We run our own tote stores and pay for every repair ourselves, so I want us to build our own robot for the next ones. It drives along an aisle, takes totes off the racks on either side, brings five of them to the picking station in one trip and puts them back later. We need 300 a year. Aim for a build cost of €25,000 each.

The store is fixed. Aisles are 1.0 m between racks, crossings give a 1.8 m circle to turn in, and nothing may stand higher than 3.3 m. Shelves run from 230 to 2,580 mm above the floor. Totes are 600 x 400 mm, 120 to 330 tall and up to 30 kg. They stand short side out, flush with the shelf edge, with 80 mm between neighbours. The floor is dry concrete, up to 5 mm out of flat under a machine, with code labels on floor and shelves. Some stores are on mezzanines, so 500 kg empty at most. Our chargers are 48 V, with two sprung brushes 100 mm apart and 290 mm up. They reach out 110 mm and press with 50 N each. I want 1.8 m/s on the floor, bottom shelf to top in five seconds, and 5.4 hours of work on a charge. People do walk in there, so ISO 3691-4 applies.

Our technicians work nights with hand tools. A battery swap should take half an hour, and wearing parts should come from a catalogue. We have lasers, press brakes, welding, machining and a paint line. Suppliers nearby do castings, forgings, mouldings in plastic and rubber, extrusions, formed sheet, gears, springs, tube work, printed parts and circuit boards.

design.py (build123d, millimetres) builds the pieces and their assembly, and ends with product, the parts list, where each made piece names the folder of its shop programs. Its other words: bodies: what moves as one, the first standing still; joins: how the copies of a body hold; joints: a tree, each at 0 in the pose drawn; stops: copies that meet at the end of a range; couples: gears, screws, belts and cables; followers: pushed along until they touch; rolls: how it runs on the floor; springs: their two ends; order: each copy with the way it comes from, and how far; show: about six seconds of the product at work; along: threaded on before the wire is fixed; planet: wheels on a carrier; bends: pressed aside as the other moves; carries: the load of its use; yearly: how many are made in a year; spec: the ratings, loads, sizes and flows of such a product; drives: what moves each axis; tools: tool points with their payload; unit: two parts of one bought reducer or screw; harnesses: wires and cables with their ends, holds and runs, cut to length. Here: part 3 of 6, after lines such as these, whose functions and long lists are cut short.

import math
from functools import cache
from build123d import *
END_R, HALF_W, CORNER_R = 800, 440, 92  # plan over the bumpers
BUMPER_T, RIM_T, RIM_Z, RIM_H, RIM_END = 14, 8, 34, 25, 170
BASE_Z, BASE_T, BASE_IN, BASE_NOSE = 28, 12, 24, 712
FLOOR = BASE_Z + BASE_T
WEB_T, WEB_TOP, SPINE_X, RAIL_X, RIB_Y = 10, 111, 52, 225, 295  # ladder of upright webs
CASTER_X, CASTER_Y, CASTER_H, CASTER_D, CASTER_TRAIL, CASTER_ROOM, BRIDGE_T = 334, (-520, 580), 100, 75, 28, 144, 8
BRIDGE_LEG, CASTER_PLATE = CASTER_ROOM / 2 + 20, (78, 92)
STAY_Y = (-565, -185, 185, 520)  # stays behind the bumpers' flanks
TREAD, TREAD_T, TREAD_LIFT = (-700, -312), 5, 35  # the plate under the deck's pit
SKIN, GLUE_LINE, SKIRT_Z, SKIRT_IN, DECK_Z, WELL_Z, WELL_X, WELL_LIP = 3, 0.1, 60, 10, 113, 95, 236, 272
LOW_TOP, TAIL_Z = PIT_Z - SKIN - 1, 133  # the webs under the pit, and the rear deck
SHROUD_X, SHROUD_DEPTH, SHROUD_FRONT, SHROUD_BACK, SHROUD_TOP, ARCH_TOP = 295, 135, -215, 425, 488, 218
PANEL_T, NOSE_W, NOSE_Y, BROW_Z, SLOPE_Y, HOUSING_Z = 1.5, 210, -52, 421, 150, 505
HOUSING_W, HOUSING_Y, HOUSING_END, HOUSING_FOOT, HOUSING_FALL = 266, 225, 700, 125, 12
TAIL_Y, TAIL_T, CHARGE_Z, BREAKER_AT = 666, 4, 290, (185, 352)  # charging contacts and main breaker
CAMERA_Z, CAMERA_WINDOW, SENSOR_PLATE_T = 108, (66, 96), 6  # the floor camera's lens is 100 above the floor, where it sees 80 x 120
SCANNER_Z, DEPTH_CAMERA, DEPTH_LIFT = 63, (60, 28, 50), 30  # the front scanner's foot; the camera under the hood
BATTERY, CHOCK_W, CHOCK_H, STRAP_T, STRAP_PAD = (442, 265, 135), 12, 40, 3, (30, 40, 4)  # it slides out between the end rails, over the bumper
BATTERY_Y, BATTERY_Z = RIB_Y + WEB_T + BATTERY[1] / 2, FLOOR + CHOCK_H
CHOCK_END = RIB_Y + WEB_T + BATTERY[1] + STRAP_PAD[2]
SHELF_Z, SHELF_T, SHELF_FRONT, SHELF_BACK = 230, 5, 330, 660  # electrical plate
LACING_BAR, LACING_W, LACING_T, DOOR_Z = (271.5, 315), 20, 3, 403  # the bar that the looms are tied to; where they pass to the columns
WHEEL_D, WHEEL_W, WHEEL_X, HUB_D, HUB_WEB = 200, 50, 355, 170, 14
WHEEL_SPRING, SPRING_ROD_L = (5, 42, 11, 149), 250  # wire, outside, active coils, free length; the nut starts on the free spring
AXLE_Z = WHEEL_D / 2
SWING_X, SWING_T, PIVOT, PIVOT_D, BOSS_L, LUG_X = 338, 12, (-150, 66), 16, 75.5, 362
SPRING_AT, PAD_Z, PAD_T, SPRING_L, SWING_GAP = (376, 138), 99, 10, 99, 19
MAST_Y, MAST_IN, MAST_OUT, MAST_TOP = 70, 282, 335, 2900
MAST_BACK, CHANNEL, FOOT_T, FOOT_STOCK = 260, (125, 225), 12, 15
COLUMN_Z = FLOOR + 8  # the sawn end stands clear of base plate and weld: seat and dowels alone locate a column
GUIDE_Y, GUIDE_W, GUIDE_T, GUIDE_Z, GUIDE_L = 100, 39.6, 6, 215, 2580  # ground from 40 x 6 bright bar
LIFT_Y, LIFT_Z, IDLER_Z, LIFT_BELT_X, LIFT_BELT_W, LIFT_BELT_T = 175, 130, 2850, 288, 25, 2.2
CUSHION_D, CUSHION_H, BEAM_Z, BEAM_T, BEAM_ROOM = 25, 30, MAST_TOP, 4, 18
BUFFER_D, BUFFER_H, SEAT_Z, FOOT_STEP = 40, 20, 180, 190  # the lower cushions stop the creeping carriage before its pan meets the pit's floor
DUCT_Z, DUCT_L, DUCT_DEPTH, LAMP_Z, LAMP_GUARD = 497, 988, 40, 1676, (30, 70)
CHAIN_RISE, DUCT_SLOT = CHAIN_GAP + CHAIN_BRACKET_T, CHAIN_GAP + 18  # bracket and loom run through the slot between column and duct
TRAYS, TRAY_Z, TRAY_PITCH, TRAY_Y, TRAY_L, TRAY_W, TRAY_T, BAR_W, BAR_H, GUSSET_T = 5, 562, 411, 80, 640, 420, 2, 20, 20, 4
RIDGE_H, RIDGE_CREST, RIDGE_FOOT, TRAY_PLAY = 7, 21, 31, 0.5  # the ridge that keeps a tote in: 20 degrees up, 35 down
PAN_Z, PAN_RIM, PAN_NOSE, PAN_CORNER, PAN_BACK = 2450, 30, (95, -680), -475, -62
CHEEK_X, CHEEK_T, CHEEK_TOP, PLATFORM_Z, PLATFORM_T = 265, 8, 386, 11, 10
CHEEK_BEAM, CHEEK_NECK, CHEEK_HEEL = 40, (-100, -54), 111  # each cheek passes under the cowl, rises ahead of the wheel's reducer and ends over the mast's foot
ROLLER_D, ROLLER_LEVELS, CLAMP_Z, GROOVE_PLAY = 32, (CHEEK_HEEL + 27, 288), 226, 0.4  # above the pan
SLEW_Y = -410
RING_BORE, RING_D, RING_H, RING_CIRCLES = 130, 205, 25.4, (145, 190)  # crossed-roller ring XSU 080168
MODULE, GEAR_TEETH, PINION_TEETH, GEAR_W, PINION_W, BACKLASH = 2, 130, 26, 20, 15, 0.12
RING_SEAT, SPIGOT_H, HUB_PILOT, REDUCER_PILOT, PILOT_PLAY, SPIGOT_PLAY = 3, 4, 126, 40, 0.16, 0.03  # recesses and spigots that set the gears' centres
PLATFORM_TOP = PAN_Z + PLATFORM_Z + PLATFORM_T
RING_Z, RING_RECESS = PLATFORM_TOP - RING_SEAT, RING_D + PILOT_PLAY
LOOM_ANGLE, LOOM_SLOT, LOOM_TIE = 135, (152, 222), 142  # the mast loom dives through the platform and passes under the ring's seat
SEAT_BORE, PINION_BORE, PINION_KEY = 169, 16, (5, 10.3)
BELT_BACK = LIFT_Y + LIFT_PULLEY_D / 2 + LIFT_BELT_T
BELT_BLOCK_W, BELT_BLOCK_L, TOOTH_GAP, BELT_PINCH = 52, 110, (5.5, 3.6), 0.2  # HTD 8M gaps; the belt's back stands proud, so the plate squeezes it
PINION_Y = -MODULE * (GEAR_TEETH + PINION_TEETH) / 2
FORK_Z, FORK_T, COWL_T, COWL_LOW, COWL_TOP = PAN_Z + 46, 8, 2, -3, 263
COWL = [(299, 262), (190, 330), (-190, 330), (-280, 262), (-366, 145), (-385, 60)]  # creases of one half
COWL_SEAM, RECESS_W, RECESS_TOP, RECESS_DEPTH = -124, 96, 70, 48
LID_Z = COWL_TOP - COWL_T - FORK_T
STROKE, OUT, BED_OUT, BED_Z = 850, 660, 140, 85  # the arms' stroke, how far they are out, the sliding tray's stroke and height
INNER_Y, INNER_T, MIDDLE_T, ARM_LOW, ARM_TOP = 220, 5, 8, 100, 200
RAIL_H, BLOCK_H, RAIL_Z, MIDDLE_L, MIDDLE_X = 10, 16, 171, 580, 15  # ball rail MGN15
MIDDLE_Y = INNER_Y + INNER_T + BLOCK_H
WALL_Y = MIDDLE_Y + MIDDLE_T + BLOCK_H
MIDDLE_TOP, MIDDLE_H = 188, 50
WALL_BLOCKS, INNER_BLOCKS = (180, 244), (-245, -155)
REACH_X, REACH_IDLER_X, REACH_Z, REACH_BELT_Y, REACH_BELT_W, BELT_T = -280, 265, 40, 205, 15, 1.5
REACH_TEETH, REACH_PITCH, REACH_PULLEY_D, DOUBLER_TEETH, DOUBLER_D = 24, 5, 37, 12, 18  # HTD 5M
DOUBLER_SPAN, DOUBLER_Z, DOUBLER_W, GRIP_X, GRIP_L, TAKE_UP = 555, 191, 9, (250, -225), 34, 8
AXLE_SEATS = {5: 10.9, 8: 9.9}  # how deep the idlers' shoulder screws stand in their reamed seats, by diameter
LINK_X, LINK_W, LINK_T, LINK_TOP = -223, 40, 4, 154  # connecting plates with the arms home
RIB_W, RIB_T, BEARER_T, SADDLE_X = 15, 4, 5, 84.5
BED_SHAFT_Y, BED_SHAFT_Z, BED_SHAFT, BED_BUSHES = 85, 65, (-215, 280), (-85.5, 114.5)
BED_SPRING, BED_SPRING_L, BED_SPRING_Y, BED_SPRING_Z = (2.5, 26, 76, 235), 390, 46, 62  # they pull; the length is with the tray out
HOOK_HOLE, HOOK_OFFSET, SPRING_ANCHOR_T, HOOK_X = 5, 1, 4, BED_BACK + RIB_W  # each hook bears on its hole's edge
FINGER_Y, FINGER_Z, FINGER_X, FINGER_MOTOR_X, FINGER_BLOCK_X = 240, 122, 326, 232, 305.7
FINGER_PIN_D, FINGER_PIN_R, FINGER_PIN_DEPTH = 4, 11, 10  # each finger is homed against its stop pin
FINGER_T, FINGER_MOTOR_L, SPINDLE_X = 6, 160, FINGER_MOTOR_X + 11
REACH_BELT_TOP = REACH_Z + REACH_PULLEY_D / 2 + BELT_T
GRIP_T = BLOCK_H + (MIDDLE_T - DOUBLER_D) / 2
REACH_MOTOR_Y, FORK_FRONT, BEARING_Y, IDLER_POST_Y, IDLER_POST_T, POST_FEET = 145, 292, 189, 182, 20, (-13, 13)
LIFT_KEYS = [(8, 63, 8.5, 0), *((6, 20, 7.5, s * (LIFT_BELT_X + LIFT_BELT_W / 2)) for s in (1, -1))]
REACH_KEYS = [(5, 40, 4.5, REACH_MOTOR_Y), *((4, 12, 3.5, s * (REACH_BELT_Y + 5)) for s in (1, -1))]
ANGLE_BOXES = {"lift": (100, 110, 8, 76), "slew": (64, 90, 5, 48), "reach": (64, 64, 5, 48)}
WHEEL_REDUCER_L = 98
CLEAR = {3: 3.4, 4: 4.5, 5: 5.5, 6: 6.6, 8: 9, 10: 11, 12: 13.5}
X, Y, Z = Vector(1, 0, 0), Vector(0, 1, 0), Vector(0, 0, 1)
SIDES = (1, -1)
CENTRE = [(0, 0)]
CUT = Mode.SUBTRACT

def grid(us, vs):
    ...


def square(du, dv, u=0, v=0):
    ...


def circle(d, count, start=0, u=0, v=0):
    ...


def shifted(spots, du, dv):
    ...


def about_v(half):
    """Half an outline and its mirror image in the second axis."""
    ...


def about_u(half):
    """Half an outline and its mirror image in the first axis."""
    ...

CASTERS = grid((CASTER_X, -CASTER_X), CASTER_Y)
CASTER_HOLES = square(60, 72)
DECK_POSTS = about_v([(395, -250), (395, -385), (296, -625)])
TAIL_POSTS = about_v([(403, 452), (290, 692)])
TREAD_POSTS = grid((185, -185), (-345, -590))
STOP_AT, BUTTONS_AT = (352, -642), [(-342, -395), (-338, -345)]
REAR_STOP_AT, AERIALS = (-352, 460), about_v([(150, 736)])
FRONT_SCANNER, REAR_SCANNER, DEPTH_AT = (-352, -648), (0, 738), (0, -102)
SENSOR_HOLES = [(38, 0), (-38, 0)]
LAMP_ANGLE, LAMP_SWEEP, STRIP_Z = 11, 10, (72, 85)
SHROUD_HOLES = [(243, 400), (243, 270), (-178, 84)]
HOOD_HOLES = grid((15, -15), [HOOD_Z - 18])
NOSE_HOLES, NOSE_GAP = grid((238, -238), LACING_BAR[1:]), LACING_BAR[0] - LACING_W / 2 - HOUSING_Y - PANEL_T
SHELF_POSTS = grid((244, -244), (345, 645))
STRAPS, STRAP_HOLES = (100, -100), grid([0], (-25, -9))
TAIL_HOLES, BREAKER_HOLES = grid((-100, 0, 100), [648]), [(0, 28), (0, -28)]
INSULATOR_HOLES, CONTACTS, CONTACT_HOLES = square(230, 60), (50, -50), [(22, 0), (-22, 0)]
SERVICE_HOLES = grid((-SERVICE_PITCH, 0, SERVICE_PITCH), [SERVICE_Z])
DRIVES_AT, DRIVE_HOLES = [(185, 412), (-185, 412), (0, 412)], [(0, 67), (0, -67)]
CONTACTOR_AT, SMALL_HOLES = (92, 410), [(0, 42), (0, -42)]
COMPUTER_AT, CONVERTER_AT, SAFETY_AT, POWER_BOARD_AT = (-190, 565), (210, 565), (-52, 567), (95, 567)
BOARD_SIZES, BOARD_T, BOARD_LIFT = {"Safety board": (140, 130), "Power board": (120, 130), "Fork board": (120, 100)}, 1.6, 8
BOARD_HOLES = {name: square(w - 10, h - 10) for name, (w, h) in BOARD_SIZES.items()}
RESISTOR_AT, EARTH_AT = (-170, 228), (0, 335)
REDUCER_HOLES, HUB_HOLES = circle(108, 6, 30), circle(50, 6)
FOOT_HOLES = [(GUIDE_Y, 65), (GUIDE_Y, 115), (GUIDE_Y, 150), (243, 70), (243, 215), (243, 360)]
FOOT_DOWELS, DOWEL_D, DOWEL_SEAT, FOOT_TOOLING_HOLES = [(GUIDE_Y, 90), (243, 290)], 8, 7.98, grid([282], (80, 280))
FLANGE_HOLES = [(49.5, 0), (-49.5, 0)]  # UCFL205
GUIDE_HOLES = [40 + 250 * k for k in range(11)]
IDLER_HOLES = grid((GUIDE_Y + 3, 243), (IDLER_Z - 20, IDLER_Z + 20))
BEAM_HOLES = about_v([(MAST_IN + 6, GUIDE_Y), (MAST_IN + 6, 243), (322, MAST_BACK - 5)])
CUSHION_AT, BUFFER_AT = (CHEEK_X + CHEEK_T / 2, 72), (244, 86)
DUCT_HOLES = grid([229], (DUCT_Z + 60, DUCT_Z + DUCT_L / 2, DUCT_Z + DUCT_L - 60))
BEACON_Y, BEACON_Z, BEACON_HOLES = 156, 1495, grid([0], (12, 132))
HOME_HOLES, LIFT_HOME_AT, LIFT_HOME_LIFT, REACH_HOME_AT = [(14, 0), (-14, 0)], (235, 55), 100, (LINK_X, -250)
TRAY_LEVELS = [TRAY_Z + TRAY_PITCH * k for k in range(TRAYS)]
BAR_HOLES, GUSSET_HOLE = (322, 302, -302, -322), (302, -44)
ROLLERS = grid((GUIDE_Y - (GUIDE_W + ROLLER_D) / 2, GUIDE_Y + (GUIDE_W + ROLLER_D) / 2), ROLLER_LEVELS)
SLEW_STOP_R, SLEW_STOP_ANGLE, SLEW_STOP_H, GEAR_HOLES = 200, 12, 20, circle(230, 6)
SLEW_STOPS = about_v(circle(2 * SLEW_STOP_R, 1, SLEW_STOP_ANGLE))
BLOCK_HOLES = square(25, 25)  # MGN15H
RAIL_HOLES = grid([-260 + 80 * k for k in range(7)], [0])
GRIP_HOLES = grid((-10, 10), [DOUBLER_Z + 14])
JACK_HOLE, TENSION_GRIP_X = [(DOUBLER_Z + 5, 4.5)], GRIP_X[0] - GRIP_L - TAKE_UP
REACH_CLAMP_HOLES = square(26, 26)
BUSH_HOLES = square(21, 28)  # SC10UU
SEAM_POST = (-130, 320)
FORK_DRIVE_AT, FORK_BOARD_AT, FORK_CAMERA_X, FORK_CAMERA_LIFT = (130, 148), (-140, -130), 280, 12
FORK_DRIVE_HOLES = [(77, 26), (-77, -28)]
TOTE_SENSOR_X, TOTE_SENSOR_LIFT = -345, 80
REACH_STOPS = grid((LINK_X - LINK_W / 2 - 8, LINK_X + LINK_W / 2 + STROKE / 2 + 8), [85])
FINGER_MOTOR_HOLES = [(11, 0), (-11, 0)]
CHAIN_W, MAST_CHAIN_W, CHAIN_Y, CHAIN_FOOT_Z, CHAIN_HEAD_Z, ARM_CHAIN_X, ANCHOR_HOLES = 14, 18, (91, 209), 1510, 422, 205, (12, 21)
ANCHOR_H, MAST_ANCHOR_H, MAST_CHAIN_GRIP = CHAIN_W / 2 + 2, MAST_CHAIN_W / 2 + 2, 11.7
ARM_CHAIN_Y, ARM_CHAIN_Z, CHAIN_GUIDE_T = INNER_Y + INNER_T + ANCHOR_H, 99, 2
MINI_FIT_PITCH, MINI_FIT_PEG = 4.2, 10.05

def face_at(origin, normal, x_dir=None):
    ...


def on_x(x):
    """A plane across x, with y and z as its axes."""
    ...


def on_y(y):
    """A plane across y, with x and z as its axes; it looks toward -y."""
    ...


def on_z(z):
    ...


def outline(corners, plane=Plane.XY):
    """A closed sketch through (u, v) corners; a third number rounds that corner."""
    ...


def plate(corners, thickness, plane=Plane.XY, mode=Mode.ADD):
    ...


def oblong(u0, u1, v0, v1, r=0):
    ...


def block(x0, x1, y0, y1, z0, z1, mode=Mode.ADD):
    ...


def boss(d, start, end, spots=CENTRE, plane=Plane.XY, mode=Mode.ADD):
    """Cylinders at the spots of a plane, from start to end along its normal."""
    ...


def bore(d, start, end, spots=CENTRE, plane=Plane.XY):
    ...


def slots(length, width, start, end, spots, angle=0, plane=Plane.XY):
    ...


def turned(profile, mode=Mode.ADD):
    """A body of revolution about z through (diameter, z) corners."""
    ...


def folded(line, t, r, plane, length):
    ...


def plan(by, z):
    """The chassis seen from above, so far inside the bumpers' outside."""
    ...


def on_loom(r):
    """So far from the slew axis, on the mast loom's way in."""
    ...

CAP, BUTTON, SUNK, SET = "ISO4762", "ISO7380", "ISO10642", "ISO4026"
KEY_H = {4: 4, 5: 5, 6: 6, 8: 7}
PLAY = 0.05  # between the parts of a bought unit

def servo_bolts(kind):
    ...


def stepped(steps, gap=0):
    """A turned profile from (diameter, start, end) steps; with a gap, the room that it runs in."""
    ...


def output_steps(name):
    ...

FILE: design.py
def make_slew_output():
    end = output_steps("slew")[-1][2]
    with BuildPart() as part:
        stepped(output_steps("slew"))
        block(5, PINION_KEY[1] - 0.3, 0.03 - PINION_KEY[0] / 2, PINION_KEY[0] / 2 - 0.03, end - 13, end - 1)
        bore(6, end - 12, end)
    return part.part


def make_pulley(teeth, d, belt_w, hole, nose=0, key=None):
    length, pitch = belt_w + 4, math.pi * d / teeth
    with BuildPart() as part:
        boss(d, 0, length)
        bore(0.62 * pitch, 0, length, circle(d - 0.2 * pitch, teeth, 180 / teeth))
        for z in (0, length - 1.5):
            boss(d + (8 if d > 50 else 4), z, z + 1.5)
        if nose:
            boss(hole + 3.5, -nose, 0)
        bore(hole, -nose, length)
        if key:
            block(0, key[2] + KEY_H[key[0]] + 0.2, -key[0] / 2, key[0] / 2, -nose, length, CUT)
    return part.part


def make_belt(span, d, t, width):
    with BuildPart() as part:
        with BuildSketch():
            SlotCenterToCenter(span, d + 2 * t)
            SlotCenterToCenter(span, d, mode=CUT)
        extrude(amount=width)
    return part.part


def make_reach_clamp():
    with BuildPart() as part:
        block(-LINK_W / 2, LINK_W / 2, -18, 18, -7, 0)
        block(-LINK_W, LINK_W, -7.75, 7.75, -BELT_T, 0, CUT)
        slots(15.5, 3, -BELT_T - 2, 0, grid([REACH_PITCH * k for k in range(-3, 4)], [0]), 90)
        bore(4, -7, 0, REACH_CLAMP_HOLES)
    return part.part


def make_grip_plate():
    with BuildPart() as part:
        block(-GRIP_L / 2, GRIP_L / 2, DOUBLER_Z - 1, DOUBLER_Z + 19, 0, 4)
        for k in range(-3, 3):
            block(REACH_PITCH * k + 1, REACH_PITCH * k + 4, DOUBLER_Z - 1, DOUBLER_Z + DOUBLER_W + 0.5, 0, 2, CUT)
        bore(3, 0, 4, GRIP_HOLES)
    return part.part


FLANGE_RING = [(37, 2, 36), (46, 8, 22)]


def make_flange_housing():
    with BuildPart() as part:
        plate(about_u([(-64, 12, 8), (0, 37, 34), (64, 12, 8)]), 16)
        boss(62, 0, 27)
        bore(16, 0, 16, FLANGE_HOLES)
        bore(38, 0, 3)
        stepped(FLANGE_RING, PLAY)
    return part.part


def make_flange_ring():
    with BuildPart() as part:
        stepped(FLANGE_RING)
        bore(25, 0, 40)
        bore(6, 0, 20, [(0, 31.5)], on_x(0))
    return part.part


def make_guide_roller():
    """On the right cheek: its flared groove holds the carriage sideways."""
    near = MAST_IN - GUIDE_T - CHEEK_X - CHEEK_T - GROOVE_PLAY / 2
    far, tread = near + GUIDE_T + GROOVE_PLAY, ROLLER_D - 0.1
    with BuildPart() as part:
        turned([(0, -18), (10, -18), (10, 0), (18, 0), (18, 0.5), (40, 0.5), (40, near - 0.8), (36, near), (tread, near),
                (tread, far), (36, far), (40, far + 0.8), (40, far + 2.2), (0, far + 2.2)])
    return part.part


def make_floating_roller():
    """On the left cheek: a plain tread, so the gauges of mast and carriage may differ by 2 mm either way."""
    with BuildPart() as part:
        turned([(0, -18), (10, -18), (10, 0), (18, 0), (18, 0.5), (ROLLER_D - 0.1, 0.5), (ROLLER_D - 0.1, 9.8), (0, 9.8)])
    return part.part


RACE = [(167, 0, RING_H), (175, 8, RING_H - 8)]


def make_slew_outer_ring():
    with BuildPart() as part:
        boss(RING_D, 0, RING_H)
        stepped(RACE, PLAY)
        bore(8, 0, RING_H, circle(RING_CIRCLES[1], 12))
    return part.part


def make_slew_inner_ring():
    with BuildPart() as part:
        stepped(RACE)
        bore(RING_BORE, 0, RING_H)
        bore(8, 0, RING_H, circle(RING_CIRCLES[0], 12))
    return part.part


def rail_section(gap=0):
    return about_v([(7.5 + gap, 0), (7.5 + gap, 5.5 + gap), (6 + gap, 5.5 + gap), (6 + gap, 8 - gap), (7.5 + gap, 8 - gap), (7.5 + gap, RAIL_H + gap)])


def make_ball_rail():
    with BuildPart() as part:
        plate(rail_section(), MIDDLE_L, on_x(-MIDDLE_L / 2))
        bore(3.5, 0, RAIL_H, RAIL_HOLES)
        bore(6, 5.5, RAIL_H, RAIL_HOLES)
    return part.part


def make_rail_block():
    with BuildPart() as part:
        block(-29.4, 29.4, -16, 16, 4, BLOCK_H)
        plate(rail_section(PLAY), 60, on_x(-30), CUT)
        bore(3, BLOCK_H - 4.5, BLOCK_H, BLOCK_HOLES)
    return part.part


def make_linear_bush():
    with BuildPart() as part:
        plate(about_v([(20, 13), (20, -8), (10, -8), (10, -13)]), 35, on_x(-17.5))
        bore(10 + PLAY, -20, 20, plane=on_x(0))
        bore(CLEAR[4], -13, 13, BUSH_HOLES)
    return part.part


FINGER_SHAFT = [(6, -14, 26), (12, -12, -6)]


def make_finger_motor():
    with BuildPart() as part:  # gearhead, motor and encoder
        turned([(0, 2), (12, 2), (12, 0), (28, 0), (28, -68), (26, -68), (26, -70), (28, -70), (28, -108), (26, -108), (26, -110), (28, -110),
                (28, -FINGER_MOTOR_L), (0, -FINGER_MOTOR_L)])
        bore(3, -6, 0, FINGER_MOTOR_HOLES)
        stepped(FINGER_SHAFT, PLAY)
    return part.part


def make_finger_motor_shaft():
    with BuildPart() as part:
        stepped(FINGER_SHAFT)
        block(2.5, 4, -3, 3, 12, 27, CUT)
    return part.part


CASTER_AXLE = (CASTER_TRAIL, CASTER_D / 2 - CASTER_H)


def make_caster_plate():
    w, d = (size / 2 for size in CASTER_PLATE)
    with BuildPart() as part:
        plate(oblong(-w, w, -d, d, 8), 6, on_z(-6))
        turned([(0, -6), (60, -6), (60, -14), (20, -14), (20, -20), (30, -20), (30, -24), (0, -24)])
        bore(CLEAR[8], -6, 0, CASTER_HOLES)
    return part.part


def make_caster_fork():
    y, z = CASTER_AXLE
    with BuildPart() as part:
        boss(64, -20 + PLAY, -14 - PLAY)
        bore(20 + 2 * PLAY, -30, 0)
        for x in (17, -21):
            plate([(-23, -16), (23, -16), (y + 14, z - 13, 10), (y - 10, z - 13, 10)], 4, on_x(x))
        boss(12, -23, 23, [CASTER_AXLE], on_x(0))
    return part.part


def make_tyre(inner, outer, width):
    with BuildPart() as part:
        turned([(inner, 0), (outer, 0, 4), (outer, width, 4), (inner, width)])
    return part.part


# ---------------------------------------------------------------- Bought: electrics

# Sockets: the mouth's width and height
TERMINAL_PITCH = 11
MOUTHS = {"SB50": (36, 16.5), "XT60": (16, 8.7), "XT30": (10.7, 5.7), "Mega-Fit 2x3": (19, 13.5), "RJ45": (14, 13.5), "SMA": (8.5, 8.5), "M12 8": (15.5, 15.5),
          "M8 4": (11.5, 11.5), **{f"terminals {n}": (n * TERMINAL_PITCH, 9) for n in (2, 6)},
          **{f"Mini-Fit 2x{n}": (MINI_FIT_PITCH * n + 1.7, 10.1) for n in (1, 2, 3, 5)}, **{f"Micro-Fit 2x{n}": (3 * n + 1.4, 7.4) for n in range(2, 7)}}
DRIVE_H, COMPUTER_H = 42, 55
# Each unit's sockets: kind, middle of the mouth, way out
SOCKETS = {
    "Battery": {name: (kind, (x, BATTERY[1] / 2, 70), Y) for name, kind, x in (("out", "SB50", 165), ("charge", "SB50", 0), ("bus", "M8 4", -150))},
    "Servo drive": {"motor": ("Mega-Fit 2x3", (20, -45, DRIVE_H), Z), "encoder": ("Micro-Fit 2x3", (-20, -45, DRIVE_H), Z), "supply": ("XT60", (20, 15, DRIVE_H), Z),
                    "bus": ("Micro-Fit 2x6", (-20, 48, DRIVE_H), Z)},
    "Lift drive": {"motor": ("terminals 6", (9, -45, DRIVE_H), Z), "encoder": ("Micro-Fit 2x3", (-35, -45, DRIVE_H), Z), "supply": ("terminals 2", (15, 0, DRIVE_H), Z),
                   "bus": ("Micro-Fit 2x5", (-20, 44, DRIVE_H), Z), "resistor": ("Mini-Fit 2x1", (-36, -20, DRIVE_H), Z)},
    "Fork drive": {"slew motor": ("Mini-Fit 2x3", (30, -35, 24), -Y), "slew encoder": ("Micro-Fit 2x4", (58, -35, 24), -Y), "supply": ("Mini-Fit 2x5", (-10, -35, 24), -Y),
                   "reach motor": ("Mini-Fit 2x3", (-70, -14, 28), -X), "reach encoder": ("Micro-Fit 2x4", (-70, 14, 28), -X)},
    "Computer": {"front": ("RJ45", (40, -48, COMPUTER_H), Z), "floor": ("RJ45", (15, -48, COMPUTER_H), Z), "depth": ("RJ45", (-10, -48, COMPUTER_H), Z),
                 "rear": ("RJ45", (0, 48, COMPUTER_H), Z), "supply": ("Micro-Fit 2x2", (50, 0, COMPUTER_H), Z),
                 "aerial 1": ("SMA", (35, 48, COMPUTER_H), Z), "aerial 2": ("SMA", (-30, 48, COMPUTER_H), Z)},
    "Converter": {"in": ("XT30", (0, -45, DRIVE_H), Z), "out": ("Mini-Fit 2x2", (0, 10, DRIVE_H), Z)},
    "Floor camera": {"data": ("M12 8", (0, 0, 74), Z)},
}


def socket_face(unit, socket):
    _, mouth, way = SOCKETS[unit][socket]
    return face_at(mouth, way, Y if abs(way.X) else X)


def sockets(unit):
    for socket, (kind, _, _) in SOCKETS[unit].items():
        w, h = MOUTHS[kind]
        plate(oblong(-w / 2, w / 2, -h / 2, h / 2), -1, socket_face(unit, socket), CUT)


def cased(w, d, h, holes):
    """A box on a foot plate that reaches past its screw holes."""
    u, v = max(w / 2, *(abs(p[0]) + 6 for p in holes)), max(d / 2, *(abs(p[1]) + 6 for p in holes))
    block(-u, u, -v, v, 0, 4)
    plate(oblong(-w / 2, w / 2, -d / 2, d / 2, 3), h)
    bore(CLEAR[4], 0, 4, holes)


def make_finned_unit(unit, w, h):
    with BuildPart() as part:
        cased(w, 120, h, DRIVE_HOLES)
        for s, z in grid(SIDES, range(10, h - 10, 7)):
            block(s * (w / 2 - 3), s * w, -52, 52, z, z + 4, CUT)
        sockets(unit)
    return part.part


def make_fork_drive():
    with BuildPart() as part:
        cased(140, 70, 38, FORK_DRIVE_HOLES)
        sockets("Fork drive")
    return part.part


def make_battery():
    with BuildPart() as part:
        plate(oblong(-BATTERY[0] / 2, BATTERY[0] / 2, -BATTERY[1] / 2, BATTERY[1] / 2, 8), BATTERY[2])
        fillet(part.faces().sort_by(Axis.Z)[-1].edges(), 4)
        sockets("Battery")
    return part.part


STUDS, CONTACTOR_H, BREAKER_H = [(0, -22), (0, 22)], 58, 46


def studs(w, h):
    """Two M6 studs with a barrier between them."""
    boss(6, h, h + 12, STUDS)
    block(-w / 2, w / 2, -2, 2, h, h + 12)


def make_contactor():
    with BuildPart() as part:
        cased(46, 70, CONTACTOR_H, SMALL_HOLES)
        studs(46, CONTACTOR_H)
    return part.part


def make_main_breaker():
    with BuildPart() as part:
        plate(oblong(-10, 10, -35, 35, 2), BREAKER_H)
        block(-7, 7, -14, 14, -7, 0)
        plate([(-2, -7), (8, -7), (14, -22, 2), (7, -24, 2)], 10, on_x(-5))
        bore(4, 0, 8, BREAKER_HOLES)
        studs(20, BREAKER_H)
    return part.part


def make_brake_resistor():
    with BuildPart() as part:
        cased(60, 70, 26, SMALL_HOLES)
    return part.part


def make_scanner():
    """The case hangs under the deck; the window, with the scan plane 77 above the foot, and its cap stand over it."""
    with BuildPart() as part:
        plate(oblong(-44, 44, -8, 8, 4), 4)
        plate(oblong(-30, 30, -30, 30, 8), 42)
        turned([(0, 42), (52, 42), (52, 54), (46, 54), (46, 88), (52, 88), (52, 96, 3), (0, 96)])
        bore(CLEAR[4], 0, 4, SENSOR_HOLES)
    return part.part


def make_depth_camera():
    with BuildPart() as part:
        cased(*DEPTH_CAMERA, SENSOR_HOLES)
        bore(12, 0, -1, grid((-18, 0, 18), [36]), on_y(-DEPTH_CAMERA[1] / 2))
    return part.part


def make_floor_camera():
    with BuildPart() as part:
        cased(56, 46, 74, SENSOR_HOLES)
        boss(42, -8, 0)
        sockets("Floor camera")
    return part.part


def make_fork_camera():
    with BuildPart() as part:
        block(-7, 7, -44, 44, 0, 4)
        plate(oblong(-25, 25, -23, 17, 6), 44, on_x(-14))
        boss(34, 30, 40, [(0, -3)], on_x(0))
        bore(16, 34, 40, [(0, -3)], on_x(0))
        bore(CLEAR[4], 0, 4, [p[::-1] for p in SENSOR_HOLES])
    return part.part


def make_home_switch():
    with BuildPart() as part:
        block(-18, 18, -6, 6, 0, 4)
        block(-8, 8, -6, 6, 0, 24)
        bore(CLEAR[4], 0, 4, HOME_HOLES)
    return part.part


def make_tote_sensor():
    """Ranges along the fork, under the pusher: a tote aboard or half aboard, a slot or tray that is taken, a tote that stands out."""
    with BuildPart() as part:
        cased(18, 30, 28, HOME_HOLES)
        bore(10, 14, 15, [(0, 16)], on_y(0))
    return part.part


def make_panel_switch(head):
    with BuildPart() as part:
        turned([(0, -36), (22, -36), (22, 0), *head])
    return part.part


STOP_HEAD = [(56, 0), (56, 2), (28, 2), (28, 9), (40, 9), (40, 20, 7), (0, 20)]
POWER_HEAD, KEY_HEAD, SOCKET_HEAD = ([(29, 0), (29, 7, 2), (22, 7), (22, height, 2), (0, height)] for height in (24, 18, 14))
BUTTON_HEAD_PROFILE = [(29, 0), (29, 7, 2), (22, 7), (22, 10), (0, 10)]


TIE_H = 5


def make_tie_mount():
    with BuildPart() as part:
        plate(oblong(-9.5, 9.5, -9.5, 9.5, 2), 1.5)
        block(-6, 6, -3.5, 3.5, 0, TIE_H)
        block(-2.2, 2.2, -5, 5, 1.5, 3.4, CUT)
    return part.part


# Bend radius, and the straight runs to the fixed and to the moving anchor
MAST_CHAIN = ((CHAIN_Y[1] - CHAIN_Y[0]) / 2, 30, 30 + PAN_Z + CHAIN_HEAD_Z - CHAIN_FOOT_Z)
ARM_CHAIN = ((ARM_CHAIN_Z - FORK_T - ANCHOR_H) / 2, 104, 104 + OUT - 2 * ARM_CHAIN_X)


def make_energy_chain(w, r, foot, head):
    links = [Pos(x, s * r) for s, run in zip(SIDES, (head, foot)) for x in range(10, int(run) - 20, 20)]
    links += [Rot(0, 0, 180 * (k + 0.5) / 7) * Pos(0, r) for k in range(7)]
    with BuildPart() as part:
        for half, mode in ((w / 2, Mode.ADD), (w / 2 - 1.5, CUT)):
            with BuildSketch():
                with BuildLine():
                    Polyline((0, r + half), (head - 6, r + half), (head - 6, r - half), (0, r - half))
                    Polyline((0, -r - half), (foot - 6, -r - half), (foot - 6, half - r), (0, half - r))
                    for radius in (r - half, r + half):
                        CenterArc((0, 0), radius, 90, 180)
                make_face()
            extrude(amount=half, both=True, mode=mode)
        with Locations(*links):
            Box(10, w + 4, w - 3, mode=CUT)
    return part.part


def make_chain_anchor(w, grip, rise=0):
    """The chain snaps into its +x end."""
    h = w / 2 + 2
    with BuildPart() as part:
        block(-6, 14, -h, h, -h - rise, h)
        block(-26, 0, -h, h, -h - rise, 2.5 - h)
        block(6, 14, -w / 2, w / 2, -w / 2, w / 2, CUT)
        bore(grip, -6, 6, plane=on_x(0))
        bore(CLEAR[3], -20, 0, [(-x, 0) for x in ANCHOR_HOLES])
    return part.part


def make_aerial():
    with BuildPart() as part:
        turned([(0, -14), (12, -14), (12, 0), (46, 0), (42, 16, 6), (0, 16)])
    return part.part


def make_earth_strap():
    with BuildPart() as part:
        folded([(-12, -3), (18, -3), (50, -BASE_Z + 0.2), (80, -BASE_Z + 0.2)], 3, 6, on_x(-12), 24)
        bore(CLEAR[6], -3, 0)
    return part.part


def make_bumper():
    with BuildPart() as part:
        extrude(plan(0, 0), RIM_H)
        fillet(part.edges().filter_by(Axis.Z, reverse=True), 9)
        extrude(plan(BUMPER_T, 0), RIM_H, mode=CUT)
        block(-500, 500, -RIM_END, 900, 0, RIM_H, CUT)
        boss(11, 0, RIM_T + 1, [(0, RIM_H / 2)], on_y(BUMPER_T + RIM_T - END_R))
    return part.part


def skirt_radius(z):
    return END_R - SKIRT_IN + 1 - (z - SKIRT_Z + 12) * math.tan(math.radians(5))


def make_lamp_strip():
    low, high = ((skirt_radius(z) + PLAY, z) for z in STRIP_Z)
    with BuildPart() as part:
        section = outline([low, (low[0] + 2.5, low[1]), (high[0] + 2.5, high[1]), high], Plane.XZ.rotated((0, 0, -90 - LAMP_SWEEP / 2)))
        revolve(section, Axis.Z, LAMP_SWEEP)
    return part.part


def make_beacon():
    with BuildPart() as part:
        plate(oblong(-34, 34, 0, 218, 8), 10)
        plate(oblong(-34, 34, 0, 144, 8), 30)
        bore(CLEAR[5], 0, 6, BEACON_HOLES)
        bore(11, 6, 30, BEACON_HOLES)
        slots(40, 3, 28, 30, grid([0], range(48, 100, 8)))
    return part.part


def make_beacon_lens():
    with BuildPart() as part:
        turned([(0, 0), (66, 0), (66, 36, 26), (0, 36)])
    return part.part


# ---------------------------------------------------------------- Where the copies stand. Pairs are listed +x first, or in the fork +y first.

def at(point, way=Z, x_dir=None):
    return face_at(point, way, X if x_dir is None and abs(way.X) < 0.5 else x_dir).location


def on(places, spots, z, under=False):
    """At the spots of each place, pointing up from it or down."""
    return [place * Pos(u, v, z) * Rot(180 * under, 0, 0) for place in places for u, v in spots]


def lying(spots, z, under=False):
    return on([Pos()], spots, z, under)


def flanks(x, spots, way=1):
    """On both sides of the robot at (y, z) spots, pointing outward (1) or inward (-1), with y up."""
    return [at((s * x, y, z), X * (s * way), Y * (s * way)) for s in SIDES for y, z in spots]


def webs(x, t):
    """A flat piece drawn in y and z, on both sides of the robot."""
    return [on_x(x).location, on_x(-x - t).location]


def along_shaft(x):
    return [at((s * x, LIFT_Y, LIFT_Z), X * s, Z) for s in SIDES]


def in_fork(y, spots, way=1):
    """On both sides of the fork at (x, z) spots, pointing outward (1) or inward (-1), with y up."""
    return [FORK * at((x, s * y, z), Y * (s * way), X * (-s * way)) for s in SIDES for x, z in spots]


def fork_webs(y, t, x=0):
    return [FORK * Pos(x, 0, 0) * on_y(face).location for face in (y + t, -y)]


def along_reach_shaft(y):
    return [FORK * at((REACH_X, s * y, REACH_Z), Y * s, X) for s in SIDES]


def along_finger(x, up=False):
    return [FORK * at((x + OUT, s * FINGER_Y, FINGER_Z), X, Z if up else Y * s) for s in SIDES]


HANDS, ARMS = ("right", "left"), ("left", "right")  # of the chassis as seen from its nose; of the fork as it reaches
HOME, ABOUT = Pos(), Rot(0, 0, 180)
CARRIAGE, FORK = Pos(0, 0, PAN_Z), Pos(0, SLEW_Y, FORK_Z)
BED, SLEW_RING = FORK * Pos(BED_OUT, 0, 0), Pos(0, SLEW_Y, RING_Z)
MIDDLE_AT, LINK_AT = MIDDLE_X + OUT / 2, LINK_X + OUT / 2
FOOT_X, WEB_X, CHEEK_OUT, BOSS_X = MAST_IN - FOOT_T, MAST_IN - WEB_T, CHEEK_X + CHEEK_T, (MAST_IN + LUG_X - BOSS_L) / 2
SPRING_TOP, LIFT_BOX_X = PAD_Z + PAD_T + SPRING_L, SPINE_X - ANGLE_BOXES["lift"][0] / 2
PULLEY_END, REACH_PULLEY_END = LIFT_BELT_X + LIFT_BELT_W + 2, REACH_BELT_Y + REACH_BELT_W + 2
LUG_T = 1.2  # a cable lug under a nut or head
PANEL_SWITCHES = lying([STOP_AT, *BUTTONS_AT], DECK_Z) + lying([REAR_STOP_AT], TAIL_Z)
SERVICE_PANEL = [at((x, TAIL_Y + TAIL_T, z), Y) for x, z in SERVICE_HOLES]

# Cable-tie mounts: the copy that each sticks to, and its place, with x along the cable
CHAIN_X, RISER_Y, RISER_Z, LANE_X = -MAST_OUT - CHAIN_RISE - MAST_ANCHOR_H, 246, (520, 830, 1140, 1450), 76
LOOM_WAY = X.rotate(Axis.Z, LOOM_ANGLE)
TIES = {
    **{name: ("Base plate-1", at((x, y, FLOOR), Z, along)) for name, x, y, along in (
        ("deck 1", LANE_X, 215, Y), ("deck 2", LANE_X, -70, Y), ("deck 3", 150, -220, Y), ("deck 4", 150, -385, Y), ("deck 5", 0, -590, Y),
        ("deck right", 150, -645, X), ("aerial", 95, 712, X), ("home 1", 130, 230, Y), ("home 2", 130, 120, Y), ("tail 2", -120, 700, X),
        ("eyes 1", -LANE_X, 215, Y), ("eyes 2", -LANE_X, 120, Y), ("eyes 3", -LANE_X, -70, Y), ("eyes 4", -150, -220, Y), ("eyes 5", -150, -385, Y), ("eyes 6", -130, -560, Y))},
    **{name: ("Lacing bar-1", at((x, *LACING_BAR), Y, Z) * Pos(0, 0, LACING_W / 2)) for name, x in (("resistor", -120), ("eyes 0", -LANE_X), ("deck 0", LANE_X), ("home 0", 120))},
    **{f"{hand} {name}": ("Lacing bar-1", at((x + SOCKETS["Servo drive"][name][1][0], LACING_BAR[0], LACING_BAR[1] + LACING_W / 2), Z, Y))
       for hand, (x, _) in zip(HANDS, DRIVES_AT) for name in ("motor", "encoder")},
    "buttons": ("Front rail-1", at((-RAIL_X - WEB_T, CASTER_Y[0], 64), -X, Y)),
    "rear stop": ("End rail-2", at((-RAIL_X - WEB_T, CASTER_Y[1] - 10, 92), -X, Y)),
    "hub": ("Servo drive-1", at((DRIVES_AT[0][0] - 25, DRIVES_AT[0][1], SHELF_Z + DRIVE_H), Z, Y)),
    **{f"{hand} door": (f"{hand.title()} column-1", at((s * 303, MAST_BACK, DOOR_Z), Y, X)) for hand, s in zip(HANDS, SIDES)},
    **{f"{hand} riser {n}": (f"{hand.title()} column-1", at((s * MAST_OUT, RISER_Y, z), X * s, Z)) for hand, s in zip(HANDS, SIDES) for n, z in enumerate(RISER_Z, 1)},
    "platform 1": ("Carriage platform-1", at((-250, -112, PLATFORM_TOP), Z, Y)),
    "platform 2": ("Carriage platform-1", at((*on_loom(258), PLATFORM_TOP), Z, LOOM_WAY)),
    **{name: ("Fork base-1", FORK * at((x, y, FORK_T), Z, along)) for name, x, y, along in (
        ("turret", -130, 0, X), ("tote", -255, 0, X), ("feed", -20, 95, X), ("fork 1", -45, -113, X), ("fork 2", 130, -113, X), ("fork 3", 228, 130, Y))},
    **{f"{arm} arm": (f"{arm.title()} inner arm-1", FORK * at((OUT - 50, s * (INNER_Y + INNER_T), FINGER_Z), Y * s, X)) for arm, s in zip(ARMS, SIDES)},
}

AT = {
    "Base plate": [Pos(0, 0, BASE_Z)],
    "Front rail": [ABOUT * p for p in webs(RAIL_X, WEB_T)],
    "End rail": webs(RAIL_X, WEB_T),
    "Front rib": [on_y(-RIB_Y).location],
    "Cross rib": [on_y(RIB_Y + WEB_T).location],
    "Spine": webs(SPINE_X, WEB_T),
    "Right mast foot": webs(FOOT_X, FOOT_T)[:1],
    "Left mast foot": webs(FOOT_X, FOOT_T)[1:],
    "Camera plate": lying(CENTRE, CAMERA_Z - SENSOR_PLATE_T),
    "Scanner plate": lying([FRONT_SCANNER], SCANNER_Z - SENSOR_PLATE_T),
    "Cushion seat": [Pos(0, 0, SEAT_Z - WEB_T), Pos(0, 0, SEAT_Z) * Rot(0, 180, 0)],
    "Pivot web": webs(WEB_X, WEB_T),
    "Pivot lug": webs(LUG_X, WEB_T),
    "Caster bridge": lying(CASTERS, 0),
    "Bumper rim": [turn * Pos(0, 0, RIM_Z) for turn in (HOME, ABOUT)],
    "Shelf post": lying(SHELF_POSTS, FLOOR),
    "Battery chock": lying(grid(STRAPS, [CHOCK_END]), BATTERY_Z),
    "Rim stay": [at((0, y + s * WEB_T / 2, 0), Y * -s, X * s) for y in STAY_Y for s in SIDES],
    "Lacing bar": [at((0, *LACING_BAR), X, Y)],
    "Tail plate": [HOME],
    "Caster plate": lying(CASTERS, CASTER_H),
    "Caster wheel": [at((x - 17 + PLAY, y + CASTER_TRAIL, CASTER_D / 2), X) for x, y in CASTERS],
    "Swing arm": webs(SWING_X, SWING_T),
    "Swing boss": flanks(BOSS_X, [PIVOT]),
    "Inner pivot bush": flanks(BOSS_X, [PIVOT], -1),
    "Outer pivot bush": flanks(BOSS_X + BOSS_L, [PIVOT]),
    "Spring pad": [at((s * SPRING_AT[0], SPRING_AT[1], PAD_Z), Z, X * s) for s in SIDES],
    "Pivot pin": flanks(LUG_X + WEB_T, [PIVOT], -1),
    "Pivot clip": flanks(WEB_X - 0.32, [PIVOT], -1),
    "Wheel reducer": flanks(SWING_X, [(0, AXLE_Z)]),
    "Wheel servo": flanks(SWING_X - WHEEL_REDUCER_L, [(0, AXLE_Z)]),
    "Wheel hub": flanks(WHEEL_X, [(0, AXLE_Z)]),
    "Spring rod": lying(about_v([SPRING_AT]), BASE_Z + 2 + SPRING_ROD_L),
    "Droop stop": lying(about_v([SPRING_AT]), FLOOR),
    "Bump stop": lying(about_v([SPRING_AT]), PAD_Z + PAD_T + SWING_GAP),
    "Wheel spring": lying(about_v([SPRING_AT]), PAD_Z + PAD_T),
    "Spring cap": lying(about_v([SPRING_AT]), SPRING_TOP),
    "Preload nut": lying(about_v([SPRING_AT]), SPRING_TOP + 6),
    "Lift shaft": along_shaft(0)[:1],
    "Lift pulley key": along_shaft(LIFT_KEYS[1][3]),
    "Lift reducer": along_shaft(LIFT_BOX_X)[:1],
    "Lift servo": [at((LIFT_BOX_X, LIFT_Y, LIFT_Z + ANGLE_BOXES["lift"][1]), -Z, -X)],
    "Flange housing": flanks(FOOT_X, [(LIFT_Y, LIFT_Z)], -1),
    "Lift pulley": along_shaft(LIFT_BELT_X - 2),
    "Lift end washer": along_shaft(PULLEY_END),
    "Right column": [Pos(MAST_IN, MAST_Y, COLUMN_Z)],
    "Left column": [Pos(-MAST_IN, MAST_Y, COLUMN_Z)],
    "Mast dowel": flanks(FOOT_X, FOOT_DOWELS),
    "Guideway": flanks(MAST_IN, [(GUIDE_Y, GUIDE_Z)], -1),
    "Lower cushion": lying(about_v([BUFFER_AT]), SEAT_Z),
    "Upper cushion": lying(about_v([CUSHION_AT]), BEAM_Z, True),
    "Lift home spacer": lying(shifted(HOME_HOLES, *LIFT_HOME_AT), SEAT_Z),
    "Lift home switch": lying([LIFT_HOME_AT], SEAT_Z + LIFT_HOME_LIFT),
    "Idler plate": [Pos(0, LIFT_Y, IDLER_Z) * p for p in webs(WEB_X, WEB_T)],
    "Idler pin": flanks(MAST_IN, [(LIFT_Y, IDLER_Z)]),
    "Idler washer": flanks(WEB_X, IDLER_HOLES, -1),
    "Lift idler": flanks(LIFT_BELT_X - 2, [(LIFT_Y, IDLER_Z)]),
    "Idler clip": flanks(PULLEY_END + 0.22, [(LIFT_Y, IDLER_Z)]),
    "Lift belt": [Pos(0, 0, (IDLER_Z - LIFT_Z) / 2) * p for p in along_shaft(LIFT_BELT_X)],

    "Top beam": [Pos(0, 0, BEAM_Z)],
    "Duct spacer": flanks(MAST_OUT, DUCT_HOLES),
    "Cable duct": [at((s * MAST_OUT, 0, DUCT_Z + DUCT_L / 2), Z * s, X * s) for s in SIDES],
    "Beacon bracket": flanks(MAST_OUT, [(BEACON_Y, BEACON_Z)]),
    "Beacon": flanks(MAST_OUT + PANEL_T, [(BEACON_Y, BEACON_Z)]),
    "Beacon lens": flanks(MAST_OUT + PANEL_T + 10, [(BEACON_Y, LAMP_Z)]),
    "Crossbar": [Pos(0, MAST_BACK, z - TRAY_T) for z in TRAY_LEVELS],
    "Crossbar gusset": [Pos(0, MAST_BACK + GUSSET_T / 2, z - TRAY_T) * turn * on_y(GUSSET_T / 2).location for z in TRAY_LEVELS for turn in (HOME, ABOUT)],
    "Buffer tray": [Pos(0, TRAY_Y, z - TRAY_T) for z in TRAY_LEVELS],
    "Tray bracket": [Pos(0, TRAY_Y, z - TRAY_T) * p for z in TRAY_LEVELS for p in webs(TRAY_W / 2 + TRAY_PLAY, 4)],
    "Battery": [Pos(0, BATTERY_Y, BATTERY_Z)],
    "Strap pad": [p for x in STRAPS for p in (at((x, CHOCK_END, BATTERY_Z + 5), -Y), at((x, CHOCK_END - 9, BATTERY_Z + BATTERY[2] + STRAP_PAD[2]), -Z))],
    "Side pad": [at((s * RAIL_X, BATTERY_Y + y - s * STRAP_PAD[1] / 2, WEB_TOP - STRAP_PAD[0] / 2), X * -s, Z) for s in SIDES for y in (-90, 90)],
    "Electrical plate": [Pos(0, 0, SHELF_Z)],
    "Servo drive": lying(DRIVES_AT[:2], SHELF_Z),
    "Lift drive": lying(DRIVES_AT[2:], SHELF_Z),
    "Computer": lying([COMPUTER_AT], SHELF_Z),
    "Converter": lying([CONVERTER_AT], SHELF_Z),
    "Contactor": lying([CONTACTOR_AT], SHELF_Z),
    "Main breaker": [at((BREAKER_AT[0], TAIL_Y, BREAKER_AT[1]), -Y, -Z)],
    "Safety board": lying([SAFETY_AT], SHELF_Z + BOARD_LIFT),
    "Power board": lying([POWER_BOARD_AT], SHELF_Z + BOARD_LIFT),
    "Brake resistor": [at((*RESISTOR_AT, FLOOR), Z, Y)],
    "Floor camera": lying(CENTRE, CAMERA_Z),
    "Depth camera spacer": lying(shifted(SENSOR_HOLES, *DEPTH_AT), FLOOR),
    "Depth camera": lying([DEPTH_AT], FLOOR + DEPTH_LIFT),
    "Rear scanner spacer": lying(shifted(SENSOR_HOLES, *REAR_SCANNER), FLOOR),
    "Scanner": [Pos(*FRONT_SCANNER, SCANNER_Z), Pos(*REAR_SCANNER, FLOOR + 40) * ABOUT],
    "Contact insulator": [at((0, TAIL_Y + TAIL_T, CHARGE_Z), Y)],
    "Charge contact": [at((x, TAIL_Y + TAIL_T + 15, CHARGE_Z), Y) for x in CONTACTS],
    "Earth strap": lying([EARTH_AT], BASE_Z),
    "Deck cover": [HOME],
    "Deck spacer": lying(DECK_POSTS, FLOOR),
    "Tail spacer": lying(TAIL_POSTS, FLOOR),
    "Tread spacer": lying(TREAD_POSTS, FLOOR),
    "Tread plate": [Pos(0, 0, FLOOR + TREAD_LIFT)],
    "Stop button": [PANEL_SWITCHES[0], PANEL_SWITCHES[-1]],
    "Power switch": SERVICE_PANEL[:1],
    "Release key": SERVICE_PANEL[1:2],
    "Service socket": SERVICE_PANEL[2:],
    "Push button": PANEL_SWITCHES[1:-1],
    "Panel nut": on(PANEL_SWITCHES, CENTRE, -SKIN, True) + on(SERVICE_PANEL, CENTRE, -TAIL_T, True),
    "Lamp strip": [Rot(0, 0, s * LAMP_ANGLE) for s in SIDES],
    "Aerial": lying(AERIALS, TAIL_Z),
    "Aerial nut": lying(AERIALS, TAIL_Z - SKIN, True),
    "Right shroud": flanks(SHROUD_X, CENTRE)[:1],
    "Left shroud": flanks(SHROUD_X, CENTRE)[1:],
    "Shroud front panel": webs(SHROUD_X - SKIN - GLUE_LINE, SKIN),
    "Tower spacer": flanks(MAST_OUT, SHROUD_HOLES[:2]),
    "Arch spacer": flanks(LUG_X + WEB_T, SHROUD_HOLES[2:]),
    "Housing cheek": webs(NOSE_W - PANEL_T, PANEL_T),
    "Housing shoulder": [on_y(HOUSING_Y + PANEL_T).location],
    "Housing back": [on_y(HOUSING_END).location],
    "Nose spacer": on([on_y(HOUSING_Y + PANEL_T).location], NOSE_HOLES, -NOSE_GAP),
    "Hood nut": on([on_y(NOSE_Y).location], HOOD_HOLES, PANEL_T),
    "Carriage cheek": [CARRIAGE * p for p in webs(CHEEK_X, CHEEK_T)],
    "Carriage platform": [CARRIAGE * Pos(0, 0, PLATFORM_Z)],
    "Carriage pan": [CARRIAGE],
    "Buffer pad": [at((s * CHEEK_X, BUFFER_AT[1], PAN_Z + CHEEK_HEEL), Z, X * s) for s in SIDES],
    "Guide roller": flanks(CHEEK_OUT, shifted(ROLLERS, 0, PAN_Z))[:4],
    "Floating roller": flanks(CHEEK_OUT, shifted(ROLLERS, 0, PAN_Z))[4:],
    "Roller nut": flanks(CHEEK_X, shifted(ROLLERS, 0, PAN_Z), -1),
    "Belt block": [at((s * CHEEK_OUT, BELT_BACK - BELT_PINCH, PAN_Z + CLAMP_Z), -Y, X * s) for s in SIDES],
    "Lift clamp plate": [at((s * CHEEK_OUT, BELT_BACK + 4, PAN_Z + CLAMP_Z), -Y, X * s) for s in SIDES],
    "Mast chain": [at((CHAIN_X, sum(CHAIN_Y) / 2, CHAIN_FOOT_Z - MAST_CHAIN[1]), X, Z)],
    "Mast chain foot": [at((CHAIN_X, CHAIN_Y[1], CHAIN_FOOT_Z), -X, -Z)],
    "Mast chain head": [at((CHAIN_X, CHAIN_Y[0], PAN_Z + CHAIN_HEAD_Z), -X, -Z)],
    "Arm chain": [FORK * at((ARM_CHAIN_X - ARM_CHAIN[1], s * ARM_CHAIN_Y, ARM_CHAIN_Z - ARM_CHAIN[0]), -Y) for s in SIDES],
    "Arm chain foot": [FORK * at((ARM_CHAIN_X, s * ARM_CHAIN_Y, FORK_T + ANCHOR_H), Z, -X) for s in SIDES],
    "Arm chain head": [FORK * at((OUT - ARM_CHAIN_X, s * ARM_CHAIN_Y, ARM_CHAIN_Z), Y * s, -X) for s in SIDES],
    "Slew stop": on([SLEW_RING], SLEW_STOPS, RING_SEAT),
    "Slew outer ring": [SLEW_RING],
    "Slew gear": [SLEW_RING * Pos(0, 0, RING_SEAT)],
    "Slew hub": [SLEW_RING * Pos(0, 0, RING_H)],
    "Fork base": [FORK],
    "Slew dog": on([FORK], [(-SLEW_STOP_R, 0)], 0, True),
    "Slew reducer": [FORK * at((0, PINION_Y, REACH_Z), -Z)],
    "Slew output": [FORK * at((0, PINION_Y, REACH_Z), -Z, Y)],
    "Slew servo": [FORK * at((ANGLE_BOXES["slew"][1], PINION_Y, REACH_Z), -X, Z)],
    "Slew pinion": [FORK * at((0, PINION_Y, -2), -Z, Y)],
    "Pinion washer": [FORK * at((0, PINION_Y, -2 - PINION_W), -Z)],
    "Reach shaft": along_reach_shaft(0)[:1],
    "Reach output": along_reach_shaft(REACH_MOTOR_Y)[:1],
    "Reach reducer": [FORK * at((REACH_X, REACH_MOTOR_Y, REACH_Z), -Y)],
    "Reach servo": [FORK * at((REACH_X + ANGLE_BOXES["reach"][1], REACH_MOTOR_Y, REACH_Z), -X, Y)],
    "Bearing post": fork_webs(BEARING_Y, 10, REACH_X)[1:],
    "Reach bearing outer": along_reach_shaft(BEARING_Y + 4)[1:],
    "Reach pulley key": along_reach_shaft(REACH_KEYS[1][3]),
    "Reach pulley": along_reach_shaft(REACH_BELT_Y - 2),
    "Reach end washer": along_reach_shaft(REACH_PULLEY_END),
    "Idler post": in_fork(IDLER_POST_Y, [(REACH_IDLER_X, 0)]),
    "Reach idler": in_fork(REACH_BELT_Y - 2, [(REACH_IDLER_X, REACH_Z)]),
    "Reach idler axle": in_fork(IDLER_POST_Y + IDLER_POST_T - AXLE_SEATS[8], [(REACH_IDLER_X, REACH_Z)]),
    "Reach belt": in_fork(REACH_BELT_Y, [((REACH_X + REACH_IDLER_X) / 2, REACH_Z)]),
    "Fork board": on([FORK], [FORK_BOARD_AT], FORK_T + BOARD_LIFT),
    "Fork drive": on([FORK], [FORK_DRIVE_AT], FORK_T),
    "Fork camera": on([FORK], [(FORK_CAMERA_X, 0)], FORK_T + FORK_CAMERA_LIFT),
    "Fork camera spacer": on([FORK], [(FORK_CAMERA_X, u) for u, _ in SENSOR_HOLES], FORK_T),
    "Home switch spacer": on([FORK], shifted(HOME_HOLES, *REACH_HOME_AT), FORK_T),
    "Reach home switch": on([FORK], [REACH_HOME_AT], FORK_T + 25),
    "Tote sensor": [FORK * at((TOTE_SENSOR_X, 0, FORK_T + TOTE_SENSOR_LIFT), Z, Y)],
    "Fork wall": fork_webs(WALL_Y, FORK_T),
    "Reach stop": in_fork(WALL_Y, REACH_STOPS, -1),
    "Middle arm": fork_webs(MIDDLE_Y, MIDDLE_T, MIDDLE_AT),
    "Outer rail": [FORK * at((MIDDLE_AT, s * (MIDDLE_Y + MIDDLE_T), RAIL_Z), Y * s, X) for s in SIDES],
    "Inner rail": [FORK * at((MIDDLE_AT, s * MIDDLE_Y, RAIL_Z), Y * -s, -X) for s in SIDES],
    "Wall block": in_fork(MIDDLE_Y + MIDDLE_T, grid(WALL_BLOCKS, [RAIL_Z])),
    "Arm block": in_fork(MIDDLE_Y, shifted(grid(INNER_BLOCKS, [RAIL_Z]), OUT, 0), -1),
    "Connecting plate": [FORK * Pos(LINK_AT, 0, 0) * turn for turn in (HOME, ABOUT)],
    "Left chain guide": [FORK * Pos(LINK_AT, REACH_BELT_Y + REACH_BELT_W / 2, REACH_BELT_TOP + LINK_T)],
    "Right chain guide": [FORK * Pos(LINK_AT, -REACH_BELT_Y - REACH_BELT_W / 2, REACH_BELT_TOP + LINK_T)],
    "Reach clamp": on([FORK], about_u([(LINK_AT, REACH_BELT_Y + REACH_BELT_W / 2)]), REACH_BELT_TOP),
    "Doubler axle": on([FORK], [(MIDDLE_AT + e * DOUBLER_SPAN / 2, s * (MIDDLE_Y + MIDDLE_T / 2)) for s in SIDES for e in SIDES], MIDDLE_TOP - AXLE_SEATS[5]),
    "Doubler belt": on([FORK], about_u([(MIDDLE_AT, MIDDLE_Y + MIDDLE_T / 2)]), DOUBLER_Z),
    "Wall grip": in_fork(WALL_Y, [(GRIP_X[0], 0)], -1),
    "Tension grip": in_fork(WALL_Y, [(TENSION_GRIP_X, 0)], -1),
    "Arm grip": in_fork(INNER_Y + INNER_T, [(GRIP_X[1] + OUT, 0)]),
    "Left inner arm": [FORK * Pos(OUT, 0, 0) * on_y(INNER_Y).location],
    "Right inner arm": [FORK * Pos(OUT, 0, 0) * on_y(-INNER_Y).location],
    "Pusher": [FORK * Pos(OUT, 0, 0)],
    "Motor block": along_finger(FINGER_MOTOR_X),
    "Finger motor shaft": along_finger(FINGER_MOTOR_X, True),
    "Finger block": along_finger(FINGER_BLOCK_X),
    "Finger bush": [p * Rot(180, 0, 0) for p in along_finger(FINGER_BLOCK_X)],
    "Finger spindle": along_finger(SPINDLE_X, True),
    "Finger": [along_finger(FINGER_X, True)[0], along_finger(FINGER_X + FINGER_T, True)[1] * Rot(180, 0, 0)],
    "Finger stop pin": on(along_finger(FINGER_BLOCK_X), [(FINGER_PIN_R, 0)], 20 - FINGER_PIN_DEPTH),
    "Finger washer": along_finger(FINGER_X + FINGER_T),
    "Sliding tray": [BED],
    "Tray bearer": on([BED], grid(BED_BUSHES, [0]), BED_Z - TRAY_T - BEARER_T),
    "Linear bush": on([BED], [(x, s * BED_SHAFT_Y) for s in SIDES for x in BED_BUSHES], BED_SHAFT_Z),
    "Guide shaft": [FORK * at((BED_SHAFT[0], s * BED_SHAFT_Y, BED_SHAFT_Z), X) for s in SIDES],
    "Tray buffer": [FORK * at((BED_SHAFT[1], s * BED_SHAFT_Y, BED_SHAFT_Z), -X) for s in SIDES],
    "Tray spring": [BED * at((HOOK_X, s * BED_SPRING_Y, BED_SPRING_Z), X, Y) for s in SIDES],
    "Spring lug": [BED * on_y(s * BED_SPRING_Y + SPRING_ANCHOR_T / 2).location for s in SIDES],
    "Spring bracket": [FORK * Pos(0, s * BED_SPRING_Y, 0) for s in SIDES],
    "Shaft post": [FORK * at((x, s * BED_SHAFT_Y, 0), X * e, Y * e) for s in SIDES for x, e in zip(BED_SHAFT, (-1, 1))],
    "Shaft saddle": [FORK * at((SADDLE_X - 5, s * BED_SHAFT_Y, 0), X, Y) for s in SIDES],
    "Seam post": [FORK * on_y(s * SEAM_POST[1]).location for s in SIDES],
    "Fork lid": [FORK * Pos(0, 0, LID_Z)],
    "Cowl recess": in_fork(COWL[1][1] - COWL_T - RECESS_DEPTH, CENTRE),
}
# Pieces that share another's origin
for first, others in {
    "Bumper rim": ["Bumper"], "Caster plate": ["Caster fork"], "Wheel reducer": ["Wheel flange"], "Wheel servo": ["Wheel rotor", "Wheel input"], "Wheel hub": ["Tyre"],
    "Lift shaft": ["Lift shaft key"], "Lift reducer": ["Lift output"], "Lift servo": ["Lift rotor", "Lift input"], "Flange housing": ["Flange ring"],
    "Deck cover": ["Rear cover", "Housing front", "Housing shell", "Sensor hood"], "Shroud front panel": ["Shroud rear panel"], "Carriage pan": ["Chain bracket"],
    "Slew outer ring": ["Slew inner ring"], "Fork base": ["Cowl back", "Left cowl", "Right cowl"], "Slew servo": ["Slew rotor", "Slew input"],
    "Reach output": ["Reach shaft key"], "Reach servo": ["Reach rotor", "Reach input"], "Reach bearing outer": ["Reach bearing inner"], "Motor block": ["Finger motor"],
    "Battery chock": ["Battery strap"], "Sliding tray": ["Tray rib"],
}.items():
    AT |= dict.fromkeys(others, AT[first])
AT |= {
    "Tie mount": [place for _, place in TIES.values()],
    "Stud nut": on(AT["Main breaker"], STUDS, BREAKER_H + LUG_T) + on(AT["Contactor"], STUDS, CONTACTOR_H + LUG_T),
    "Flange washer": on(AT["Flange housing"], FLANGE_HOLES, 16),
    "Insulator washer": on(AT["Contact insulator"], INSULATOR_HOLES, 15),
    "Contact washer": on(AT["Charge contact"], CONTACT_HOLES, -15, True),
    "Board spacer": [p for name, holes in BOARD_HOLES.items() for p in on(AT[name], holes, -BOARD_LIFT)],
    "Tote sensor spacer": on(AT["Tote sensor"], HOME_HOLES, -TOTE_SENSOR_LIFT),
    "Doubler pulley": on(AT["Doubler axle"], CENTRE, DOUBLER_Z - 2 - MIDDLE_TOP + AXLE_SEATS[5]),
    "Wall grip plate": on(AT["Wall grip"], CENTRE, GRIP_T),
    "Tension grip plate": on(AT["Tension grip"], CENTRE, GRIP_T),
    "Arm grip plate": on(AT["Arm grip"], CENTRE, GRIP_T),
}

# Screws: standard, thread, length, places
SCREWS = {
    "Caster screw": (CAP, 8, 14, on(AT["Caster plate"], CASTER_HOLES, -6, True)),
    "Wheel reducer screw": (BUTTON, 6, 20, on(AT["Wheel reducer"], REDUCER_HOLES, SWING_T)),
    "Wheel servo screw": (CAP, 6, 20, on(AT["Wheel servo"], servo_bolts("wheel"), -10, True)),
    "Wheel screw": (CAP, 6, 25, on(AT["Wheel hub"], HUB_HOLES, HUB_WEB)),
    "Lift servo screw": (CAP, 8, 20, on(AT["Lift servo"], servo_bolts("lift"), -10, True)),
    "Lift reducer screw": (CAP, 8, 25, on(AT["Lift reducer"], square(*ANGLE_BOXES["lift"][3:] * 2), ANGLE_BOXES["lift"][0] / 2 + WEB_T)),
    "Flange screw": (CAP, 12, 30, on(AT["Flange washer"], CENTRE, 2.5)),
    "Flange set screw": (SET, 6, 6, [p * at((18.49, 0, 31.5), X) for p in AT["Flange ring"]]),
    "Lift pulley screw": (BUTTON, 6, 12, on(AT["Lift end washer"], CENTRE, 3)),
    "Mast screw": (CAP, 10, 25, flanks(FOOT_X, FOOT_HOLES, -1)),
    "Guideway screw": (SUNK, 6, 20, on(AT["Guideway"], grid([0], GUIDE_HOLES), GUIDE_T)),
    "Idler pin screw": (CAP, 10, 20, flanks(WEB_X, [(LIFT_Y, IDLER_Z)], -1)),
    "Idler plate screw": (CAP, 8, 30, on(AT["Idler washer"], CENTRE, 4)),
    "Tension screw": (CAP, 6, 30, lying(about_v([(MAST_IN - WEB_T / 2, LIFT_Y)]), BEAM_Z + BEAM_T)),  # draws the idler plate up; its four screws then lock it
    "Beam screw": (CAP, 6, 16, lying(BEAM_HOLES, BEAM_Z + BEAM_T)),
    "Duct screw": (BUTTON, 5, 8, on(AT["Duct spacer"], CENTRE, DUCT_DEPTH + PANEL_T)),
    "Beacon screw": (CAP, 5, 14, on(AT["Beacon"], BEACON_HOLES, 6)),
    "Crossbar screw": (CAP, 6, 30, [p * at((x, BAR_W, -BAR_H / 2), Y) for p in AT["Crossbar"] for x in BAR_HOLES]),
